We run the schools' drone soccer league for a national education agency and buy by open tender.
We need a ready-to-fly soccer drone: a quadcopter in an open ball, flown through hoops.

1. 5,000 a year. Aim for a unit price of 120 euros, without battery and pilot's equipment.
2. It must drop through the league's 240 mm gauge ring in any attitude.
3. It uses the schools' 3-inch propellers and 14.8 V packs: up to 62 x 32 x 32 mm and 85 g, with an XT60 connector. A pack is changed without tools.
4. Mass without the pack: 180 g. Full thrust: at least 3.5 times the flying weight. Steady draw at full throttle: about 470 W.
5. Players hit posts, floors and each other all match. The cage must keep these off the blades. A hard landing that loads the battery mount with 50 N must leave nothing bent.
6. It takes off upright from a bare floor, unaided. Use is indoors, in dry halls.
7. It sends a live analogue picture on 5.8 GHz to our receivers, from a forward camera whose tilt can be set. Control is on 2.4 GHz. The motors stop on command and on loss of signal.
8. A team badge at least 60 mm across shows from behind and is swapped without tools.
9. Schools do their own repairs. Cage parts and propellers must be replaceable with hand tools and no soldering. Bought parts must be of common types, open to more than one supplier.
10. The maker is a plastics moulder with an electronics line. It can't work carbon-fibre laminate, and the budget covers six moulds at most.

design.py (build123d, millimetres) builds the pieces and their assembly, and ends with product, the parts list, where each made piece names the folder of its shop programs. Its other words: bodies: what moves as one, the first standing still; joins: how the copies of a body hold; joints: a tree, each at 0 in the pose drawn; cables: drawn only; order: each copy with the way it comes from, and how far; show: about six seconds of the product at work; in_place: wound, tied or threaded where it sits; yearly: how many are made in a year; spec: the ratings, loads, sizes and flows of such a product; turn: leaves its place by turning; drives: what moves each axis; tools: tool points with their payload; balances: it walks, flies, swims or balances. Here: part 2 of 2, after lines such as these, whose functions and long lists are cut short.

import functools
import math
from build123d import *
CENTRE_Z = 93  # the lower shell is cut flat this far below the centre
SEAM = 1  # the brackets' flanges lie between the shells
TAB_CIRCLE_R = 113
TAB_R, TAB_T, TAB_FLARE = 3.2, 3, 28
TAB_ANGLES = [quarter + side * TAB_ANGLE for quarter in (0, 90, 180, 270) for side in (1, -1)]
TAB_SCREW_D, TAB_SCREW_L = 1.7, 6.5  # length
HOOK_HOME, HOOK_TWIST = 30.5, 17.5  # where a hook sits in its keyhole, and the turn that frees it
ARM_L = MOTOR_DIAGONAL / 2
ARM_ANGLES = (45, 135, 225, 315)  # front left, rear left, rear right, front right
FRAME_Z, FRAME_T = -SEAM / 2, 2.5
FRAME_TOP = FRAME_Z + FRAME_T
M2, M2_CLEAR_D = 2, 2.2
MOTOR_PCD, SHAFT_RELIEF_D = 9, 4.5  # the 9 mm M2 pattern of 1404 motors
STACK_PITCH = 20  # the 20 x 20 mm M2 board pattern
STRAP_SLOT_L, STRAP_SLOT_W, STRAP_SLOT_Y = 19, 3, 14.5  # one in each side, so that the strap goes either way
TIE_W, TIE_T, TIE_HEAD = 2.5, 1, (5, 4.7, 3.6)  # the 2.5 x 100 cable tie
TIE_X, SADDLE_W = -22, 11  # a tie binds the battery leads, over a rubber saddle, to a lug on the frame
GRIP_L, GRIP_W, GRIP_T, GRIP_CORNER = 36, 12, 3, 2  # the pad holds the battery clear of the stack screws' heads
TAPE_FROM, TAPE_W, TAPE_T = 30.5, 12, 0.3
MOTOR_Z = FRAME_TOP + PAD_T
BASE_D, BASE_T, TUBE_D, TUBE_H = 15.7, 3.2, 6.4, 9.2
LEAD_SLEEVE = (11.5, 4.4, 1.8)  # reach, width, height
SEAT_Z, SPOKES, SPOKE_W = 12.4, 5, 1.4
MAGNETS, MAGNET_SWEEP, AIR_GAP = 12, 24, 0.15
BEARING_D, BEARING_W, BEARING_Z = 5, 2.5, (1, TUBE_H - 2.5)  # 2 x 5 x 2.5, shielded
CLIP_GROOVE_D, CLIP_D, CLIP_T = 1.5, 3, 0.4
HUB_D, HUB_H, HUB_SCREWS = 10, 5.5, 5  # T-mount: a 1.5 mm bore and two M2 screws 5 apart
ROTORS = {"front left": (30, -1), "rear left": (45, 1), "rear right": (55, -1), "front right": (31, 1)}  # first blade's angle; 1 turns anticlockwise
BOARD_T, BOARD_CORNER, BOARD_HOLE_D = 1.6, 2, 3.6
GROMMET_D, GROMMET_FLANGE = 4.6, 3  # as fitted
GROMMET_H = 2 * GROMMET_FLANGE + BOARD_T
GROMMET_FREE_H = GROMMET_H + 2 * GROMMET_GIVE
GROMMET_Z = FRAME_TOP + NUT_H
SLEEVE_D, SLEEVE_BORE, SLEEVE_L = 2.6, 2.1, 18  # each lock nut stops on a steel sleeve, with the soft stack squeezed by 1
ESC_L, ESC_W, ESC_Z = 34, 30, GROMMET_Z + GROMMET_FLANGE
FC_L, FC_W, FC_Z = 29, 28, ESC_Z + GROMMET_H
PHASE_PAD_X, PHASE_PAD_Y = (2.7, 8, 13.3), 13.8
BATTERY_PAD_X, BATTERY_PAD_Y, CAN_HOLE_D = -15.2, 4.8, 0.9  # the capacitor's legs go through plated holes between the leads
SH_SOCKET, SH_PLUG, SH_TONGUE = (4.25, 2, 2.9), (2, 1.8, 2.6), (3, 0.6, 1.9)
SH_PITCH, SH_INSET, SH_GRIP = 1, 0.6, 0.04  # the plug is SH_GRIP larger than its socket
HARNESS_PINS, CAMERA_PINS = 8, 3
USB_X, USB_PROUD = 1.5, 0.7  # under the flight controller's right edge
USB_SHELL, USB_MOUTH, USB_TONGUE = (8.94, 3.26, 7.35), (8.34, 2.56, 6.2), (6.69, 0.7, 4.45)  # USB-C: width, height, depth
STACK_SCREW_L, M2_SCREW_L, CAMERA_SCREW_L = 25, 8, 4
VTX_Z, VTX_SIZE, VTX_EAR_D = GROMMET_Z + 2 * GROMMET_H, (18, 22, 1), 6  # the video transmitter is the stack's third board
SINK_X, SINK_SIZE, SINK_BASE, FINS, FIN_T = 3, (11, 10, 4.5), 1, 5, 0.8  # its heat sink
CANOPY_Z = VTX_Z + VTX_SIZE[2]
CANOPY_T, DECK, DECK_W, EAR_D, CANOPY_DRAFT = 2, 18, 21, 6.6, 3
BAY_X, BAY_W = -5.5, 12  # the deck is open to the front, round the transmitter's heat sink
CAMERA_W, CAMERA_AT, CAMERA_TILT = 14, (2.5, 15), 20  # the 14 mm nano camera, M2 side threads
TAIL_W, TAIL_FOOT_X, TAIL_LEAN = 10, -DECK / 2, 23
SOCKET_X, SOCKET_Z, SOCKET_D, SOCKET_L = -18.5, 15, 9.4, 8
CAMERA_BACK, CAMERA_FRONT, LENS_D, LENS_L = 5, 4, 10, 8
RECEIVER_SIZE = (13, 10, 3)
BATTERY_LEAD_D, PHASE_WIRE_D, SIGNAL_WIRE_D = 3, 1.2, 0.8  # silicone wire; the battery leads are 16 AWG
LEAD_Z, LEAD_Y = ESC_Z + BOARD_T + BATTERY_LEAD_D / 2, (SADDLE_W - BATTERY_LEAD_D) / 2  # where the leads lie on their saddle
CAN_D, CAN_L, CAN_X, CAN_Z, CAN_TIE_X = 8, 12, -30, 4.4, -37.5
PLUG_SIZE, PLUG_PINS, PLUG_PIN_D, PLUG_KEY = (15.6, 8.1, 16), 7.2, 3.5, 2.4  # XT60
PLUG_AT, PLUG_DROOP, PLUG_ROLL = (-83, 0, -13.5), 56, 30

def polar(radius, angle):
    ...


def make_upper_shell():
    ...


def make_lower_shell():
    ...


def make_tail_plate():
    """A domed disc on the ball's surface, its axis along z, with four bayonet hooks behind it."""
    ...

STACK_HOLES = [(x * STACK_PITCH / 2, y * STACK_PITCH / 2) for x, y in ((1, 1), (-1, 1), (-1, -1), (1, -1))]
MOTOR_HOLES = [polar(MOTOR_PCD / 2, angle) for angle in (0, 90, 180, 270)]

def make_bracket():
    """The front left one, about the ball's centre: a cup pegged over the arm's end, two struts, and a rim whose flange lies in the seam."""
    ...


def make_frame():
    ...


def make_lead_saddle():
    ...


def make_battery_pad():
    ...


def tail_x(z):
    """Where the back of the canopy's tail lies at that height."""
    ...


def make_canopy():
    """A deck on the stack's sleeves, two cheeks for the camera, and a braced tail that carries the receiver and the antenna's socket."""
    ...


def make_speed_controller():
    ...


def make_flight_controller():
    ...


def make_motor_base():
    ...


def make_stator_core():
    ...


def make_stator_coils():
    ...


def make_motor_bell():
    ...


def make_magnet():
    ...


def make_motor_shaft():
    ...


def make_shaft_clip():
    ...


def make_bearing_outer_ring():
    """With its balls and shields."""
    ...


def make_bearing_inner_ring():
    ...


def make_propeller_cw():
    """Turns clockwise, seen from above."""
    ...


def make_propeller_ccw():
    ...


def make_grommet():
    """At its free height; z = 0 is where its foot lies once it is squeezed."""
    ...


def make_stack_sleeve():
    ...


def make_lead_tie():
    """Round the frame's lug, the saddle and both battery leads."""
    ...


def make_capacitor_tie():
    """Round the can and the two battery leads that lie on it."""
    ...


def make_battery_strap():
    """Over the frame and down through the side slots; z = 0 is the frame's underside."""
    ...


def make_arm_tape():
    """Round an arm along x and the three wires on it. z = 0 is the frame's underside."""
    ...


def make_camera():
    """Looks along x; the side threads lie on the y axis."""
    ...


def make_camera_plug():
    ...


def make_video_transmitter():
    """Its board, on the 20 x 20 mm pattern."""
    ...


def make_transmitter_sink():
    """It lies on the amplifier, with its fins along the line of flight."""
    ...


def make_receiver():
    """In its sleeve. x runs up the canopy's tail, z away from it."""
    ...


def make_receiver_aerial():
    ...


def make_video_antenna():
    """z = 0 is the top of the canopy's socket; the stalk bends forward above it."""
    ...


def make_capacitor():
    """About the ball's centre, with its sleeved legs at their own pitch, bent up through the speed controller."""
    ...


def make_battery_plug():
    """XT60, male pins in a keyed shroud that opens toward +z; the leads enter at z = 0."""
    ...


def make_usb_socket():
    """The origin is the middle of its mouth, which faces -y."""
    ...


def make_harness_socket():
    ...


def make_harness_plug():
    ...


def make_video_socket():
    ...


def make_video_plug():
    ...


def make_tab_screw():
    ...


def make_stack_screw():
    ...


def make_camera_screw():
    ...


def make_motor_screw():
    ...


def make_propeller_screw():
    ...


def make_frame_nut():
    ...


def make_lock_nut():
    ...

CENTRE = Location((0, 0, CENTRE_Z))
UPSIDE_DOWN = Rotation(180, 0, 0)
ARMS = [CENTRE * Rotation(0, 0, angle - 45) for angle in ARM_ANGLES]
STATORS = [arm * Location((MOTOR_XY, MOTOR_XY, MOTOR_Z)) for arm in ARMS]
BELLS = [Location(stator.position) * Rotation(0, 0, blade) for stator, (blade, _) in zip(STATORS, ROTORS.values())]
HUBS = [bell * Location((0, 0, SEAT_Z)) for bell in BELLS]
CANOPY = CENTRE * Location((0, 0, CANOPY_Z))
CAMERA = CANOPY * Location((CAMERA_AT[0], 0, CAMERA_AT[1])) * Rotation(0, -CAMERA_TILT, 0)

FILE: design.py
RECEIVER = CANOPY * Location((tail_x(0.5), 0, 0.5)) * Rotation(0, -90 - TAIL_LEAN, 0)
HARNESS_ENDS = [CENTRE * Location((length / 2 - SH_INSET, 0, z - SH_SOCKET[2] / 2)) for length, z in ((ESC_L, ESC_Z), (FC_L, FC_Z))]
# On the flight controller: the camera's socket faces forward, the radios' rearward.
VIDEO_PORT, RADIO_PORT = (CENTRE * Rotation(0, 0, turn) * Location((FC_L / 2 - SH_INSET, 0, FC_Z + BOARD_T + SH_SOCKET[2] / 2)) for turn in (0, 180))
PLUG = CENTRE * Location(PLUG_AT) * Rotation(0, -90 - PLUG_DROOP, 0) * Rotation(0, 0, 90 + PLUG_ROLL)

if __name__ == "__main__":
    bracket, tape, grommet, sleeve = make_bracket(), make_arm_tape(), make_grommet(), make_stack_sleeve()
    base, core, coils, bell, magnet, shaft, clip = make_motor_base(), make_stator_core(), make_stator_coils(), make_motor_bell(), make_magnet(), make_motor_shaft(), make_shaft_clip()
    outer_ring, inner_ring, cw, ccw = make_bearing_outer_ring(), make_bearing_inner_ring(), make_propeller_cw(), make_propeller_ccw()
    tab_screw, stack_screw, camera_screw, motor_screw, propeller_screw = make_tab_screw(), make_stack_screw(), make_camera_screw(), make_motor_screw(), make_propeller_screw()
    frame_nut, lock_nut, harness_socket, harness_plug = make_frame_nut(), make_lock_nut(), make_harness_socket(), make_harness_plug()
    assembly = Compound(children=[
        CENTRE * UPSIDE_DOWN * make_lower_shell(),  # Lower shell-1
        CENTRE * make_upper_shell(),  # Upper shell-1
        *[CENTRE * Location((*polar(TAB_CIRCLE_R, angle), SEAM / 2 + TAB_T)) * tab_screw for angle in TAB_ANGLES],  # Tab screw
        CENTRE * Location(Plane(origin=(0, 0, 0), x_dir=(0, -1, 0), z_dir=(-1, 0, 0))) * Rotation(0, 0, HOOK_HOME) * make_tail_plate(),  # Tail plate-1
        *[arm * bracket for arm in ARMS],  # Bracket
        CENTRE * Location((0, 0, FRAME_Z)) * make_frame(),  # Frame-1
        CENTRE * Location((0, 0, FRAME_Z - GRIP_T)) * make_battery_pad(),  # Battery pad-1
        CENTRE * Location((0, 0, FRAME_Z)) * make_battery_strap(),  # Battery strap-1
        *[CENTRE * Rotation(0, 0, angle) * Location((TAPE_FROM, 0, FRAME_Z)) * tape for angle in ARM_ANGLES],  # Arm tape
        *[stator * base for stator in STATORS],  # Motor base
        *[stator * core for stator in STATORS],  # Stator core
        *[stator * coils for stator in STATORS],  # Stator coils
        *[stator * Location((0, 0, z)) * outer_ring for stator in STATORS for z in BEARING_Z],  # Bearing outer ring
        *[stator * Location((0, 0, z)) * inner_ring for stator in STATORS for z in BEARING_Z],  # Bearing inner ring
        *[place * bell for place in BELLS],  # Motor bell
        *[place * Rotation(0, 0, k * 360 / MAGNETS) * magnet for place in BELLS for k in range(MAGNETS)],  # Magnet
        *[place * shaft for place in BELLS],  # Motor shaft
        *[place * Location((0, 0, BEARING_Z[0] - CLIP_T)) * clip for place in BELLS],  # Shaft clip
        *[stator * Location((*hole, FRAME_Z - MOTOR_Z)) * UPSIDE_DOWN * motor_screw for stator in STATORS for hole in MOTOR_HOLES],  # Motor screw
        *[hub * cw for hub in HUBS[0::2]],  # Propeller CW
        *[hub * ccw for hub in HUBS[1::2]],  # Propeller CCW
        *[hub * Location((side * HUB_SCREWS / 2, 0, HUB_H)) * propeller_screw for hub in HUBS for side in (1, -1)],  # Propeller screw
        *[CENTRE * Location((*hole, FRAME_Z)) * UPSIDE_DOWN * stack_screw for hole in STACK_HOLES],  # Stack screw
        *[CENTRE * Location((*hole, FRAME_TOP)) * Rotation(0, 0, 30) * frame_nut for hole in STACK_HOLES],  # Frame nut
        *[CENTRE * Location((*hole, GROMMET_Z)) * sleeve for hole in STACK_HOLES],  # Stack sleeve
        *[CENTRE * Location((*hole, z - GROMMET_FLANGE)) * grommet for z in (ESC_Z, FC_Z) for hole in STACK_HOLES],  # Grommet
        CENTRE * Location((0, 0, ESC_Z)) * make_speed_controller(),  # Speed controller-1
        CENTRE * Location((0, 0, FC_Z)) * make_flight_controller(),  # Flight controller-1
        CENTRE * Location((USB_X, -FC_W / 2 - USB_PROUD, FC_Z - USB_SHELL[1] / 2)) * make_usb_socket(),  # USB socket-1
        *[place * harness_socket for place in (*HARNESS_ENDS, RADIO_PORT)],  # Harness socket
        *[place * harness_plug for place in (*HARNESS_ENDS, RADIO_PORT)],  # Harness plug
        VIDEO_PORT * make_video_socket(),  # Video socket-1
        VIDEO_PORT * make_video_plug(),  # Video plug-1
        CENTRE * make_capacitor(),  # Capacitor-1
        PLUG * make_battery_plug(),  # Battery plug-1
        CENTRE * Location(Plane.YZ.offset(TIE_X - GRIP_T / 2)) * Location((0, FRAME_TOP)) * make_lead_saddle(),  # Lead saddle-1
        CENTRE * Location((TIE_X, 0, 0)) * make_lead_tie(),  # Lead tie-1
        CENTRE * Location((CAN_TIE_X, 0, 0)) * make_capacitor_tie(),  # Capacitor tie-1
        CANOPY * make_canopy(),  # Canopy-1
        *[CENTRE * Location((*hole, GROMMET_Z + SLEEVE_L)) * lock_nut for hole in STACK_HOLES],  # Lock nut
        CENTRE * Location((0, 0, VTX_Z)) * make_video_transmitter(),  # Video transmitter-1
        CANOPY * Location((SINK_X, 0, 0)) * make_transmitter_sink(),  # Transmitter sink-1
        CAMERA * make_camera(),  # Camera-1
        CAMERA * make_camera_plug(),  # Camera plug-1
        *[CAMERA * Rotation(side * 90, 0, 0) * Location((0, 0, CAMERA_W / 2 + CANOPY_T)) * camera_screw for side in (1, -1)],  # Camera screw
        CANOPY * Location((SOCKET_X, 0, SOCKET_Z + SOCKET_L)) * make_video_antenna(),  # Video antenna-1
        RECEIVER * make_receiver(),  # Receiver-1
        RECEIVER * make_receiver_aerial(),  # Receiver aerial-1
    ])


# ---- Wiring. Points are from the ball's centre.
def wire(d, colour, points):
    spots = [Vector(p) + CENTRE.position for p in points]
    ways = [((spots[min(k + 1, len(spots) - 1)] - spot).normalized() if k < len(spots) - 1 else Vector()) + ((spot - spots[k - 1]).normalized() if k else Vector()) for k, spot in enumerate(spots)]
    return {"d": d, "finish": f"{colour} plastic", "through": [["airframe", [round(v, 2) for v in spot], [round(v, 3) for v in way.normalized()]] for spot, way in zip(spots, ways)]}


def spot_on(place, *point):
    return tuple((place * Location(point)).position - CENTRE.position)


def phase_wires(x_side, y_side):
    """From a motor's sleeve along the arm, under the tape, and up to three pads on the speed controller's edge."""
    on_arm, on_pad = FRAME_TOP + PHASE_WIRE_D / 2 + 0.1, ESC_Z + BOARD_T + PHASE_WIRE_D / 2
    wires = []
    for lane, pad_x in zip((1, 0, -1), PHASE_PAD_X):
        along = lambda s, z: tuple(Vector(s, lane * PHASE_WIRE_D, z).rotate(Axis.Z, 45))
        way = [along(ARM_L - LEAD_SLEEVE[0], MOTOR_Z + 1.2), along(TAPE_FROM + TAPE_W + 1, on_arm), along(TAPE_FROM + TAPE_W - 1, on_arm), along(TAPE_FROM + 1, on_arm), along(TAPE_FROM - 1, on_arm)]
        way += {1: [(14, 20.5, 5), (6.5, 18.5, on_pad - 0.5)], 0: [(16, 18.8, 6), (11.5, 17, on_pad + 0.1)], -1: [(18.8, 17.6, 5.7), (16, 15.6, on_pad - 0.2)]}[lane]
        wires.append(wire(PHASE_WIRE_D, "black", [(x * x_side, y * y_side, z) for x, y, z in way + [(pad_x, PHASE_PAD_Y, on_pad)]]))
    return wires


def battery_lead(side, colour):
    """From its plated slot over the saddle and the capacitor, tied to both, and down to the plug."""
    pair = side * BATTERY_LEAD_D / 2
    tied = [(BATTERY_PAD_X, side * BATTERY_PAD_Y), (TIE_X + TIE_W / 2, side * LEAD_Y), (TIE_X - TIE_W / 2, side * LEAD_Y), (CAN_X - 3, pair), (CAN_TIE_X, pair), (CAN_X - CAN_L, pair)]
    return wire(BATTERY_LEAD_D, colour, [*[(x, y, LEAD_Z) for x, y in tied], (-52, pair, 7.6), (-64, pair, 3), (-75 + side / 2, side * 2, -4 - side / 2), spot_on(PLUG, side * PLUG_PINS / 2, 0, 0)])


def pin_on(place, pin, pins):
    """Where a core leaves its plug."""
    return spot_on(place, SH_PLUG[0], (pin - (pins - 1) / 2) * SH_PITCH, 0)


def harness_core(pin, colour):
    """From the plug under the speed controller's front edge to the one under the flight controller's."""
    (x, y, low), end = (pin_on(place, pin, HARNESS_PINS) for place in HARNESS_ENDS)
    bend = [polar(GROMMET_H / 2, angle) for angle in range(-90, 91, 45)]
    return wire(SIGNAL_WIRE_D, colour, [(x, y, low), *[(x + 1 + u, y, low + GROMMET_H / 2 + v) for u, v in bend], end])


VTX_PAD_X, ON_VTX = BAY_X + 1.5, CANOPY_Z + SIGNAL_WIRE_D / 2  # its pads lie behind the heat sink


def transmitter_wire(k, colour):
    """Control, video, 9 V, ground: four nested loops from the radio plug's right half, beside the canopy's tail and over its web."""
    (x, y, z), side = pin_on(RADIO_PORT, HARNESS_PINS - 1 - k, HARNESS_PINS), -TAIL_W / 2 - 2
    out, pad_y = k * SH_PITCH, (k - 2.5) * 1.4
    up = [(x, y, z), (x - 2 - out, y - 1, z + 0.8), (-18 - out, side + 0.5, 22), (-13.5 - out, side - 0.5, 28 + out / 2), (-8.5 - 0.8 * out, side - 0.8 + out / 3, 33.2 + 0.8 * out)]
    return wire(SIGNAL_WIRE_D, colour, [*up, (-7 - 0.8 * out, side + 1.4 + out / 3, 34.5 + 0.8 * out), (-7 - out / 3, -3.4 + out, 31), (-5.5, pad_y, 26), (VTX_PAD_X, pad_y, ON_VTX)])


def receiver_wire(k, colour):
    """Ground, 5 V, data in, data out: from the radio plug's left half."""
    x, y, z = pin_on(RADIO_PORT, HARNESS_PINS // 2 - 1 - k, HARNESS_PINS)
    return wire(SIGNAL_WIRE_D, colour, [(x, y, z), (x - 2, y, z), (x - 4.8, y, z + 3), (x - 2.5, y - 0.5, z + 5.5), spot_on(RECEIVER, 3, y - 1, RECEIVER_SIZE[2])])


def camera_wire(k, colour):
    """5 V, ground, video: down the camera's back, over the heat sink and into the front socket."""
    x, y, z = pin_on(VIDEO_PORT, k, CAMERA_PINS)
    over = CANOPY_Z + SINK_SIZE[2] + 1.1
    return wire(SIGNAL_WIRE_D, colour, [spot_on(CAMERA, -CAMERA_BACK - 1.5, y, CAMERA_W / 4 - 1.7), (-2.8, y + 1, 29), (0.5, y + 1, over), (9, y + 1, over), (x + 1.5, y, 23.5), (x + 4, y, z + 3), (x + 1.8, y, z + 0.2), (x, y, z)])


COAX = wire(1.1, "black", [(SOCKET_X, 0, CANOPY_Z + SOCKET_Z + 2), (SOCKET_X - 0.2, 1, CANOPY_Z + SOCKET_Z + 0.1), (-18.2, 4, 33.5), (-13.5, 6.8, 33.5), (-7.4, 6.2, 35.2), (-6, 3.8, 31), (VTX_PAD_X, 3.8, ON_VTX + 0.2)])


def copies(name, count, first=1):
    return [f"{name}-{k}" for k in range(first, first + count)]


def share(name, each, k):
    """The copies of a piece that belong to arm k, from 0."""
    return copies(name, each, k * each + 1)


def tapped(start, end):
    return {"male": False, "d": M2, "pitch": 0.4, "from": list(start), "to": list(end)}


PROPELLERS = ["Propeller CW-1", "Propeller CCW-1", "Propeller CW-2", "Propeller CCW-2"]
STATOR_PARTS = [share("Motor base", 1, k) + share("Stator core", 1, k) + share("Stator coils", 1, k) + share("Bearing outer ring", 2, k) for k in range(4)]
ROTOR_PARTS = [share("Motor bell", 1, k) + share("Motor shaft", 1, k) + share("Shaft clip", 1, k) + share("Bearing inner ring", 2, k) + share("Magnet", MAGNETS, k) for k in range(4)]
MOTOR = "brushless outrunner motor 1404, 4800 KV, 16.8 V, shaft 1.5"
CAMERA_UNIT, RECEIVER_UNIT = "analogue nano camera 14 x 14, 5 V 0.5 W", "2.4 GHz receiver with aerial, 5 V 0.3 W"
VTX_UNIT = "5.8 GHz video transmitter 350 mW with heat sink, 20 x 20 mount, 9 V 2 W"
CABLE_TIE = {"bought": "cable tie 2.5 x 100, nylon, 80 N", "material": "pa66", "finish": "black plastic", "grams": 0.15, "flexible": True}  # less its cut tail
TORQUE_CONSTANT = 60 / (2 * math.pi * 4800)  # N m per ampere
UP, DOWN = [0, 0, 1], [0, 0, -1]

product = {
    "name": "Caged soccer drone",
    "yearly": 5000,
    "pieces": {
        "Upper shell": {"folder": "upper_shell", "material": "PA6-GF30", "finish": "#ff7a14 plastic"},
        "Lower shell": {"folder": "lower_shell", "material": "PA6-GF30", "finish": "#ff7a14 plastic"},
        "Tail plate": {"folder": "tail_plate", "material": "ABS", "finish": "black plastic"},
        "Bracket": {"folder": "bracket", "material": "PC", "finish": "clear"},
        "Frame": {"folder": "frame", "material": "aluminium 7075-T6", "finish": "black anodised"},
        "Canopy": {"folder": "canopy", "material": "TPU", "finish": "black plastic"},
        "Battery pad": {"folder": "battery_pad", "material": "rubber", "finish": "black rubber"},
        "Lead saddle": {"folder": "lead_saddle", "material": "rubber", "finish": "black rubber"},
        "Speed controller": {"folder": "speed_controller", "material": "FR4", "finish": "black plastic"},
        "Flight controller": {"folder": "flight_controller", "material": "FR4", "finish": "black plastic"},
        "Motor base": {"bought": MOTOR, "material": "aluminium 7075", "finish": "black anodised", "grams": 1.4, "threads": [tapped((*hole, 0), (*hole, BASE_T)) for hole in MOTOR_HOLES]},
        "Stator core": {"bought": MOTOR, "material": "electrical steel", "finish": "dark grey steel", "grams": 2.1},
        "Stator coils": {"bought": MOTOR, "material": "copper", "finish": "copper", "grams": 1.5},
        "Bearing outer ring": {"bought": MOTOR, "material": "bearing steel", "finish": "steel", "grams": 0.14},
        "Bearing inner ring": {"bought": MOTOR, "material": "bearing steel", "finish": "steel", "grams": 0.06},
        "Motor bell": {"bought": MOTOR, "material": "aluminium and steel", "finish": "black anodised", "grams": 2.3, "threads": [tapped((side * HUB_SCREWS / 2, 0, SEAT_Z), (side * HUB_SCREWS / 2, 0, TUBE_H + 0.6)) for side in (1, -1)]},
        "Magnet": {"bought": MOTOR, "material": "neodymium", "finish": "nickel", "grams": 0.13},
        "Motor shaft": {"bought": MOTOR, "material": "hardened steel", "finish": "steel", "grams": 0.36},
        "Shaft clip": {"bought": MOTOR, "material": "spring steel", "finish": "blackened steel", "grams": 0.012},
        "Propeller CW": {"bought": "three-blade propeller 3016, clockwise, T-mount", "material": "PC", "finish": "clear", "grams": 1.1},
        "Propeller CCW": {"bought": "three-blade propeller 3016, anticlockwise, T-mount", "material": "PC", "finish": "clear", "grams": 1.1},
        "Tab screw": {"bought": f"TAPPING {TAB_SCREW_D}x{TAB_SCREW_L}", "finish": "nickel"},
        # Motor and propeller screws carry a nylon locking patch, and the frame nuts are set with thread-locker
        "Motor screw": {"bought": f"ISO4762 M2x{M2_SCREW_L}", "finish": "blackened steel"},
        "Propeller screw": {"bought": f"ISO4762 M2x{M2_SCREW_L}", "finish": "blackened steel"},
        "Stack screw": {"bought": f"pan head stack screw M2 x {STACK_SCREW_L}, cross recess", "material": "steel", "finish": "blackened steel", "grams": 0.6, "threads": [{"male": True, "d": M2, "pitch": 0.4, "from": [0, 0, 0], "to": [0, 0, -STACK_SCREW_L]}]},
        "Camera screw": {"bought": f"ISO7045 M2x{CAMERA_SCREW_L}", "finish": "blackened steel"},
        "Frame nut": {"bought": "ISO4032 M2", "finish": "blackened steel"},
        "Lock nut": {"bought": "ISO10511 M2", "finish": "blackened steel"},
        "Stack sleeve": {"bought": f"spacer sleeve M2 x {SLEEVE_L}, bore {SLEEVE_BORE}, outside {SLEEVE_D}, stainless", "material": "stainless steel", "finish": "steel", "grams": 0.26},
        "Lead tie": CABLE_TIE,
        "Capacitor tie": CABLE_TIE,
        "Grommet": {"bought": f"silicone damping grommet, {GROMMET_FREE_H:g} high, bore {SLEEVE_D}, for a {BOARD_HOLE_D} hole in a {BOARD_T} board", "material": "silicone", "finish": "red plastic", "grams": 0.1},
        "Battery strap": {"bought": "hook-and-loop battery strap 15 x 200", "material": "fabric", "finish": "black fabric", "grams": 2},
        "Arm tape": {"bought": "cloth harness tape 12 wide", "material": "fabric", "finish": "black fabric", "grams": 0.1},
        "Capacitor": {"bought": "electrolytic capacitor 220 uF 35 V, 8 x 12, low ESR", "material": "aluminium", "finish": "#0c4a3c plastic", "grams": 1.1},
        "USB socket": {"bought": "USB-C socket, 16-way", "material": "stainless steel", "finish": "nickel", "grams": 0.4},
        "Harness socket": {"bought": "JST SH socket, 8-way, side entry", "material": "PA6", "finish": "white plastic", "grams": 0.15},
        "Harness plug": {"bought": "JST SH plug, 8-way, keyed", "material": "PA6", "finish": "white plastic", "grams": 0.08},
        "Video socket": {"bought": "JST SH socket, 3-way, side entry", "material": "PA6", "finish": "white plastic", "grams": 0.08},
        "Video plug": {"bought": "JST SH plug, 3-way, keyed", "material": "PA6", "finish": "white plastic", "grams": 0.04},
        "Battery plug": {"bought": "XT60 plug, male, 60 A", "material": "PA6", "finish": "black plastic", "grams": 3.3},
        "Camera": {"bought": CAMERA_UNIT, "material": "ABS", "finish": "black plastic", "grams": 2.5, "threads": [tapped((0, side * CAMERA_W / 2, 0), (0, side * (CAMERA_W / 2 - 3), 0)) for side in (1, -1)]},
        "Camera plug": {"bought": CAMERA_UNIT, "material": "PA6", "finish": "white plastic", "grams": 0.1},
        "Video transmitter": {"bought": VTX_UNIT, "material": "FR4", "finish": "#7a1420 plastic", "grams": 1.5},
        "Transmitter sink": {"bought": VTX_UNIT, "material": "aluminium", "finish": "black anodised", "grams": 0.7},
        "Video antenna": {"bought": "5.8 GHz circular antenna on a stalk, U.FL lead", "material": "ABS", "finish": "black plastic", "grams": 2.6},
        "Receiver": {"bought": RECEIVER_UNIT, "material": "FR4", "finish": "white plastic", "grams": 0.7},
        "Receiver aerial": {"bought": RECEIVER_UNIT, "material": "PVC", "finish": "dark grey plastic", "grams": 0.2},
    },
    "bodies": {"airframe": ["Frame-1"], **{f"{name} rotor": ROTOR_PARTS[k] + [PROPELLERS[k]] + share("Propeller screw", 2, k) for k, name in enumerate(ROTORS)}},
    "joins": [
        # A bayonet: the plate is turned until its hooks pass the keyholes' detents
        ["Tail plate-1", "Upper shell-1", "snap"],
        ["Tail plate-1", "Lower shell-1", "snap"],
        *[[bracket, "Frame-1", "press"] for bracket in copies("Bracket", 4)],
        ["Battery pad-1", "Frame-1", "glue"],
        ["Battery strap-1", "Frame-1", "tie"],  # threaded through the slots and closed by hook and loop
        *[[tape, "Frame-1", "glue"] for tape in copies("Arm tape", 4)],
        *[[grommet, "Speed controller-1", "snap"] for grommet in copies("Grommet", 4)],
        *[[grommet, "Flight controller-1", "snap"] for grommet in copies("Grommet", 4, 5)],
        ["Capacitor-1", "Speed controller-1", "solder"],
        ["Lead tie-1", "Frame-1", "tie"],
        ["Lead tie-1", "Lead saddle-1", "tie"],
        ["Capacitor tie-1", "Capacitor-1", "tie"],
        ["Harness socket-1", "Speed controller-1", "solder"],
        *[[socket, "Flight controller-1", "solder"] for socket in ("Harness socket-2", "Harness socket-3", "Video socket-1", "USB socket-1")],
        *[[plug, socket, "press"] for plug, socket in zip(copies("Harness plug", 3), copies("Harness socket", 3))],
        ["Video plug-1", "Video socket-1", "press"],
        ["Receiver-1", "Canopy-1", "glue"],  # double-sided tape
        ["Video antenna-1", "Canopy-1", "press"],
    ],
    "joints": [{"name": name, "type": "hinge", "on": "airframe", "moves": f"{name} rotor", "at": list(stator.position), "axis": UP} for name, stator in zip(ROTORS, STATORS)],
    # Direct drive: 8 A steady and 14 A peak, 45,000 rpm under load.
    "drives": [{"joint": name, "by": [f"Motor base-{k + 1}", f"Motor bell-{k + 1}"], "rated": round(8 * TORQUE_CONSTANT, 3), "peak": round(14 * TORQUE_CONSTANT, 3), "speed": 45000 * 6} for k, name in enumerate(ROTORS)],
    "tools": [{"on": "Battery pad-1", "at": [0, 0, CENTRE_Z + FRAME_Z - GRIP_T], "payload_kg": 0.085}],
    "balances": True,

    # Rails:
    #   VBAT  11.1 to 16.8 V from the pilot's 3S or 4S pack, about 5 A in a hover, 32 A in a climb and 56 A for a moment: XT60 plug (60 A), 16 AWG silicone leads, speed controller.
    #         The motors have no fuse; the flight controller reads volts and current and warns the pilot
    #   PACK  0.4 A (2.6 A with both converters at their rating on 3S) from VBAT through a 3 A fuse, the harness and a 3 A diode to the flight controller's converters
    #   9 V   50 mA, regulator on the speed controller: its four gate drivers.  3.3 V  40 mA, likewise: its four processors and the current amplifier
    #   9 V   0.25 A, 1.5 A converter on the flight controller: video transmitter, which the control wire holds at 25 mW until the motors are armed
    #   5 V   0.45 A, 2 A converter on the flight controller, or USB: camera and receiver.  3.3 V  0.25 A from it: processor, gyroscope and overlay chip
    # Each motor: one three-phase bridge of the speed controller, three black wires along its arm; the same wires tell the rotor's position. It brakes through the bridge.
    # Throttles and the current reading: the eight-way harness. Camera: three wires to the front socket. Transmitter and receiver: four wires each, in one plug, to the rear socket.
    # Stop: the receiver's arming channel, or loss of its signal, ends the throttle signals; pulling the XT60 plug isolates everything.
    "cables": [
        *[core for x_side in (1, -1) for y_side in (1, -1) for core in phase_wires(x_side, y_side)],
        battery_lead(-1, "red"),
        battery_lead(1, "black"),
        *[harness_core(pin, colour) for pin, colour in enumerate(("red", "black", "white", "white", "white", "white", "yellow", "black"))],
        *[transmitter_wire(k, colour) for k, colour in enumerate(("red", "yellow", "red", "black"))],
        *[receiver_wire(k, colour) for k, colour in enumerate(("black", "red", "yellow", "white"))],
        *[camera_wire(k, colour) for k, colour in enumerate(("red", "black", "yellow"))],
        COAX,
    ],
    "order": [
        {"put": ["Lower shell-1"]},
        {"group": "quadcopter", "steps": [
            {"put": ["Frame-1"]},
            {"put": ["Battery pad-1"], "from": DOWN, "travel": 10},
            {"put": copies("Stack screw", 4), "from": DOWN, "travel": 30},
            {"put": copies("Frame nut", 4), "from": UP, "travel": 25},
            {"put": copies("Stack sleeve", 4), "from": UP, "travel": 25},
            {"put": ["Battery strap-1"], "in_place": "threaded"},
            {"put": copies("Bracket", 4), "from": UP, "travel": 15},
            *[{"put": STATOR_PARTS[k] + ROTOR_PARTS[k], "from": UP, "travel": 15} for k in range(4)],
            {"put": copies("Motor screw", 16), "from": DOWN, "travel": 12},
            {"group": "power board", "steps": [
                {"put": ["Speed controller-1"]},
                {"put": ["Harness socket-1"], "from": DOWN, "travel": 10},
                {"put": copies("Grommet", 4), "from": UP, "travel": 10},
                {"put": ["Capacitor-1"], "from": DOWN, "travel": 10},
            ]},
            {"put": ["@power board"], "from": UP, "travel": 30},
            {"put": ["Battery plug-1"], "from": [-1, 0, 0], "travel": 20},
            {"put": ["Lead saddle-1"], "from": UP, "travel": 15},
            {"put": ["Lead tie-1", "Capacitor tie-1"], "in_place": "tied"},
            {"put": copies("Arm tape", 4), "in_place": "wound"},
            {"group": "control board", "steps": [
                {"put": ["Flight controller-1"]},
                {"put": ["Harness socket-2", "USB socket-1"], "from": DOWN, "travel": 10},
                {"put": ["Harness socket-3", "Video socket-1"], "from": UP, "travel": 10},
                {"put": copies("Grommet", 4, 5), "from": UP, "travel": 10},
            ]},
            {"put": ["@control board"], "from": UP, "travel": 25},
            {"put": copies("Harness plug", 2), "from": [1, 0, 0], "travel": 10},
            {"group": "head", "steps": [
                {"put": ["Canopy-1"]},
                {"put": ["Receiver-1", "Receiver aerial-1"], "from": [-1, 0, 0], "travel": 25},
                {"put": ["Video antenna-1"], "from": UP, "travel": 15},
                {"put": ["Video transmitter-1", "Transmitter sink-1"], "from": DOWN, "travel": 10},
            ]},
            {"put": ["@head"], "from": UP, "travel": 20},
            {"put": copies("Lock nut", 4), "from": UP, "travel": 25},
            {"put": ["Camera-1", "Camera plug-1"], "from": UP, "travel": 25},
            {"put": ["Camera screw-1"], "from": [0, -1, 0], "travel": 10},
            {"put": ["Camera screw-2"], "from": [0, 1, 0], "travel": 10},
            {"put": ["Harness plug-3"], "from": [-1, 0, 0], "travel": 10},
            {"put": ["Video plug-1"], "from": [1, 0, 0], "travel": 10},
            {"put": PROPELLERS, "from": UP, "travel": 15},
            {"put": copies("Propeller screw", 8), "from": UP, "travel": 12},
        ]},
        {"put": ["@quadcopter"], "from": UP, "travel": 40},
        {"put": ["Upper shell-1"], "from": UP, "travel": 80},
        {"put": copies("Tab screw", 8), "from": UP, "travel": 10},
        {"put": ["Tail plate-1"], "turn": {"at": list(CENTRE.position), "axis": [-1, 0, 0], "angle": HOOK_TWIST}, "from": [-1, 0, 0], "travel": 15},
    ],
    "show": [
        {"move": {name: hand * 360 for name, (_, hand) in ROTORS.items()}, "seconds": 1.5},
        {"move": {name: hand * 2160 for name, (_, hand) in ROTORS.items()}, "seconds": 2.5, "steady": True},
        {"move": {name: hand * (4320 if hand > 0 else 3240) for name, (_, hand) in ROTORS.items()}, "seconds": 2, "steady": True},
    ],
    "spec": {
        "grams": 180, "volts": 14.8, "watts": 470,
        "mates": [["Frame-1", f"holes {STACK_PITCH}"], ["Frame-1", f"PCD {MOTOR_PCD}"]],
        # Each rotor's full thrust, and a hard landing with the battery on.
        "loads": [*[{"on": base, "newtons": 2.9, "way": UP, "at": list(stator.position)} for base, stator in zip(copies("Motor base", 4), STATORS)],
                  {"on": "Frame-1", "newtons": 50, "way": DOWN, "at": [0, STRAP_SLOT_Y - STRAP_SLOT_W, CENTRE_Z + FRAME_TOP]}],
    },
}
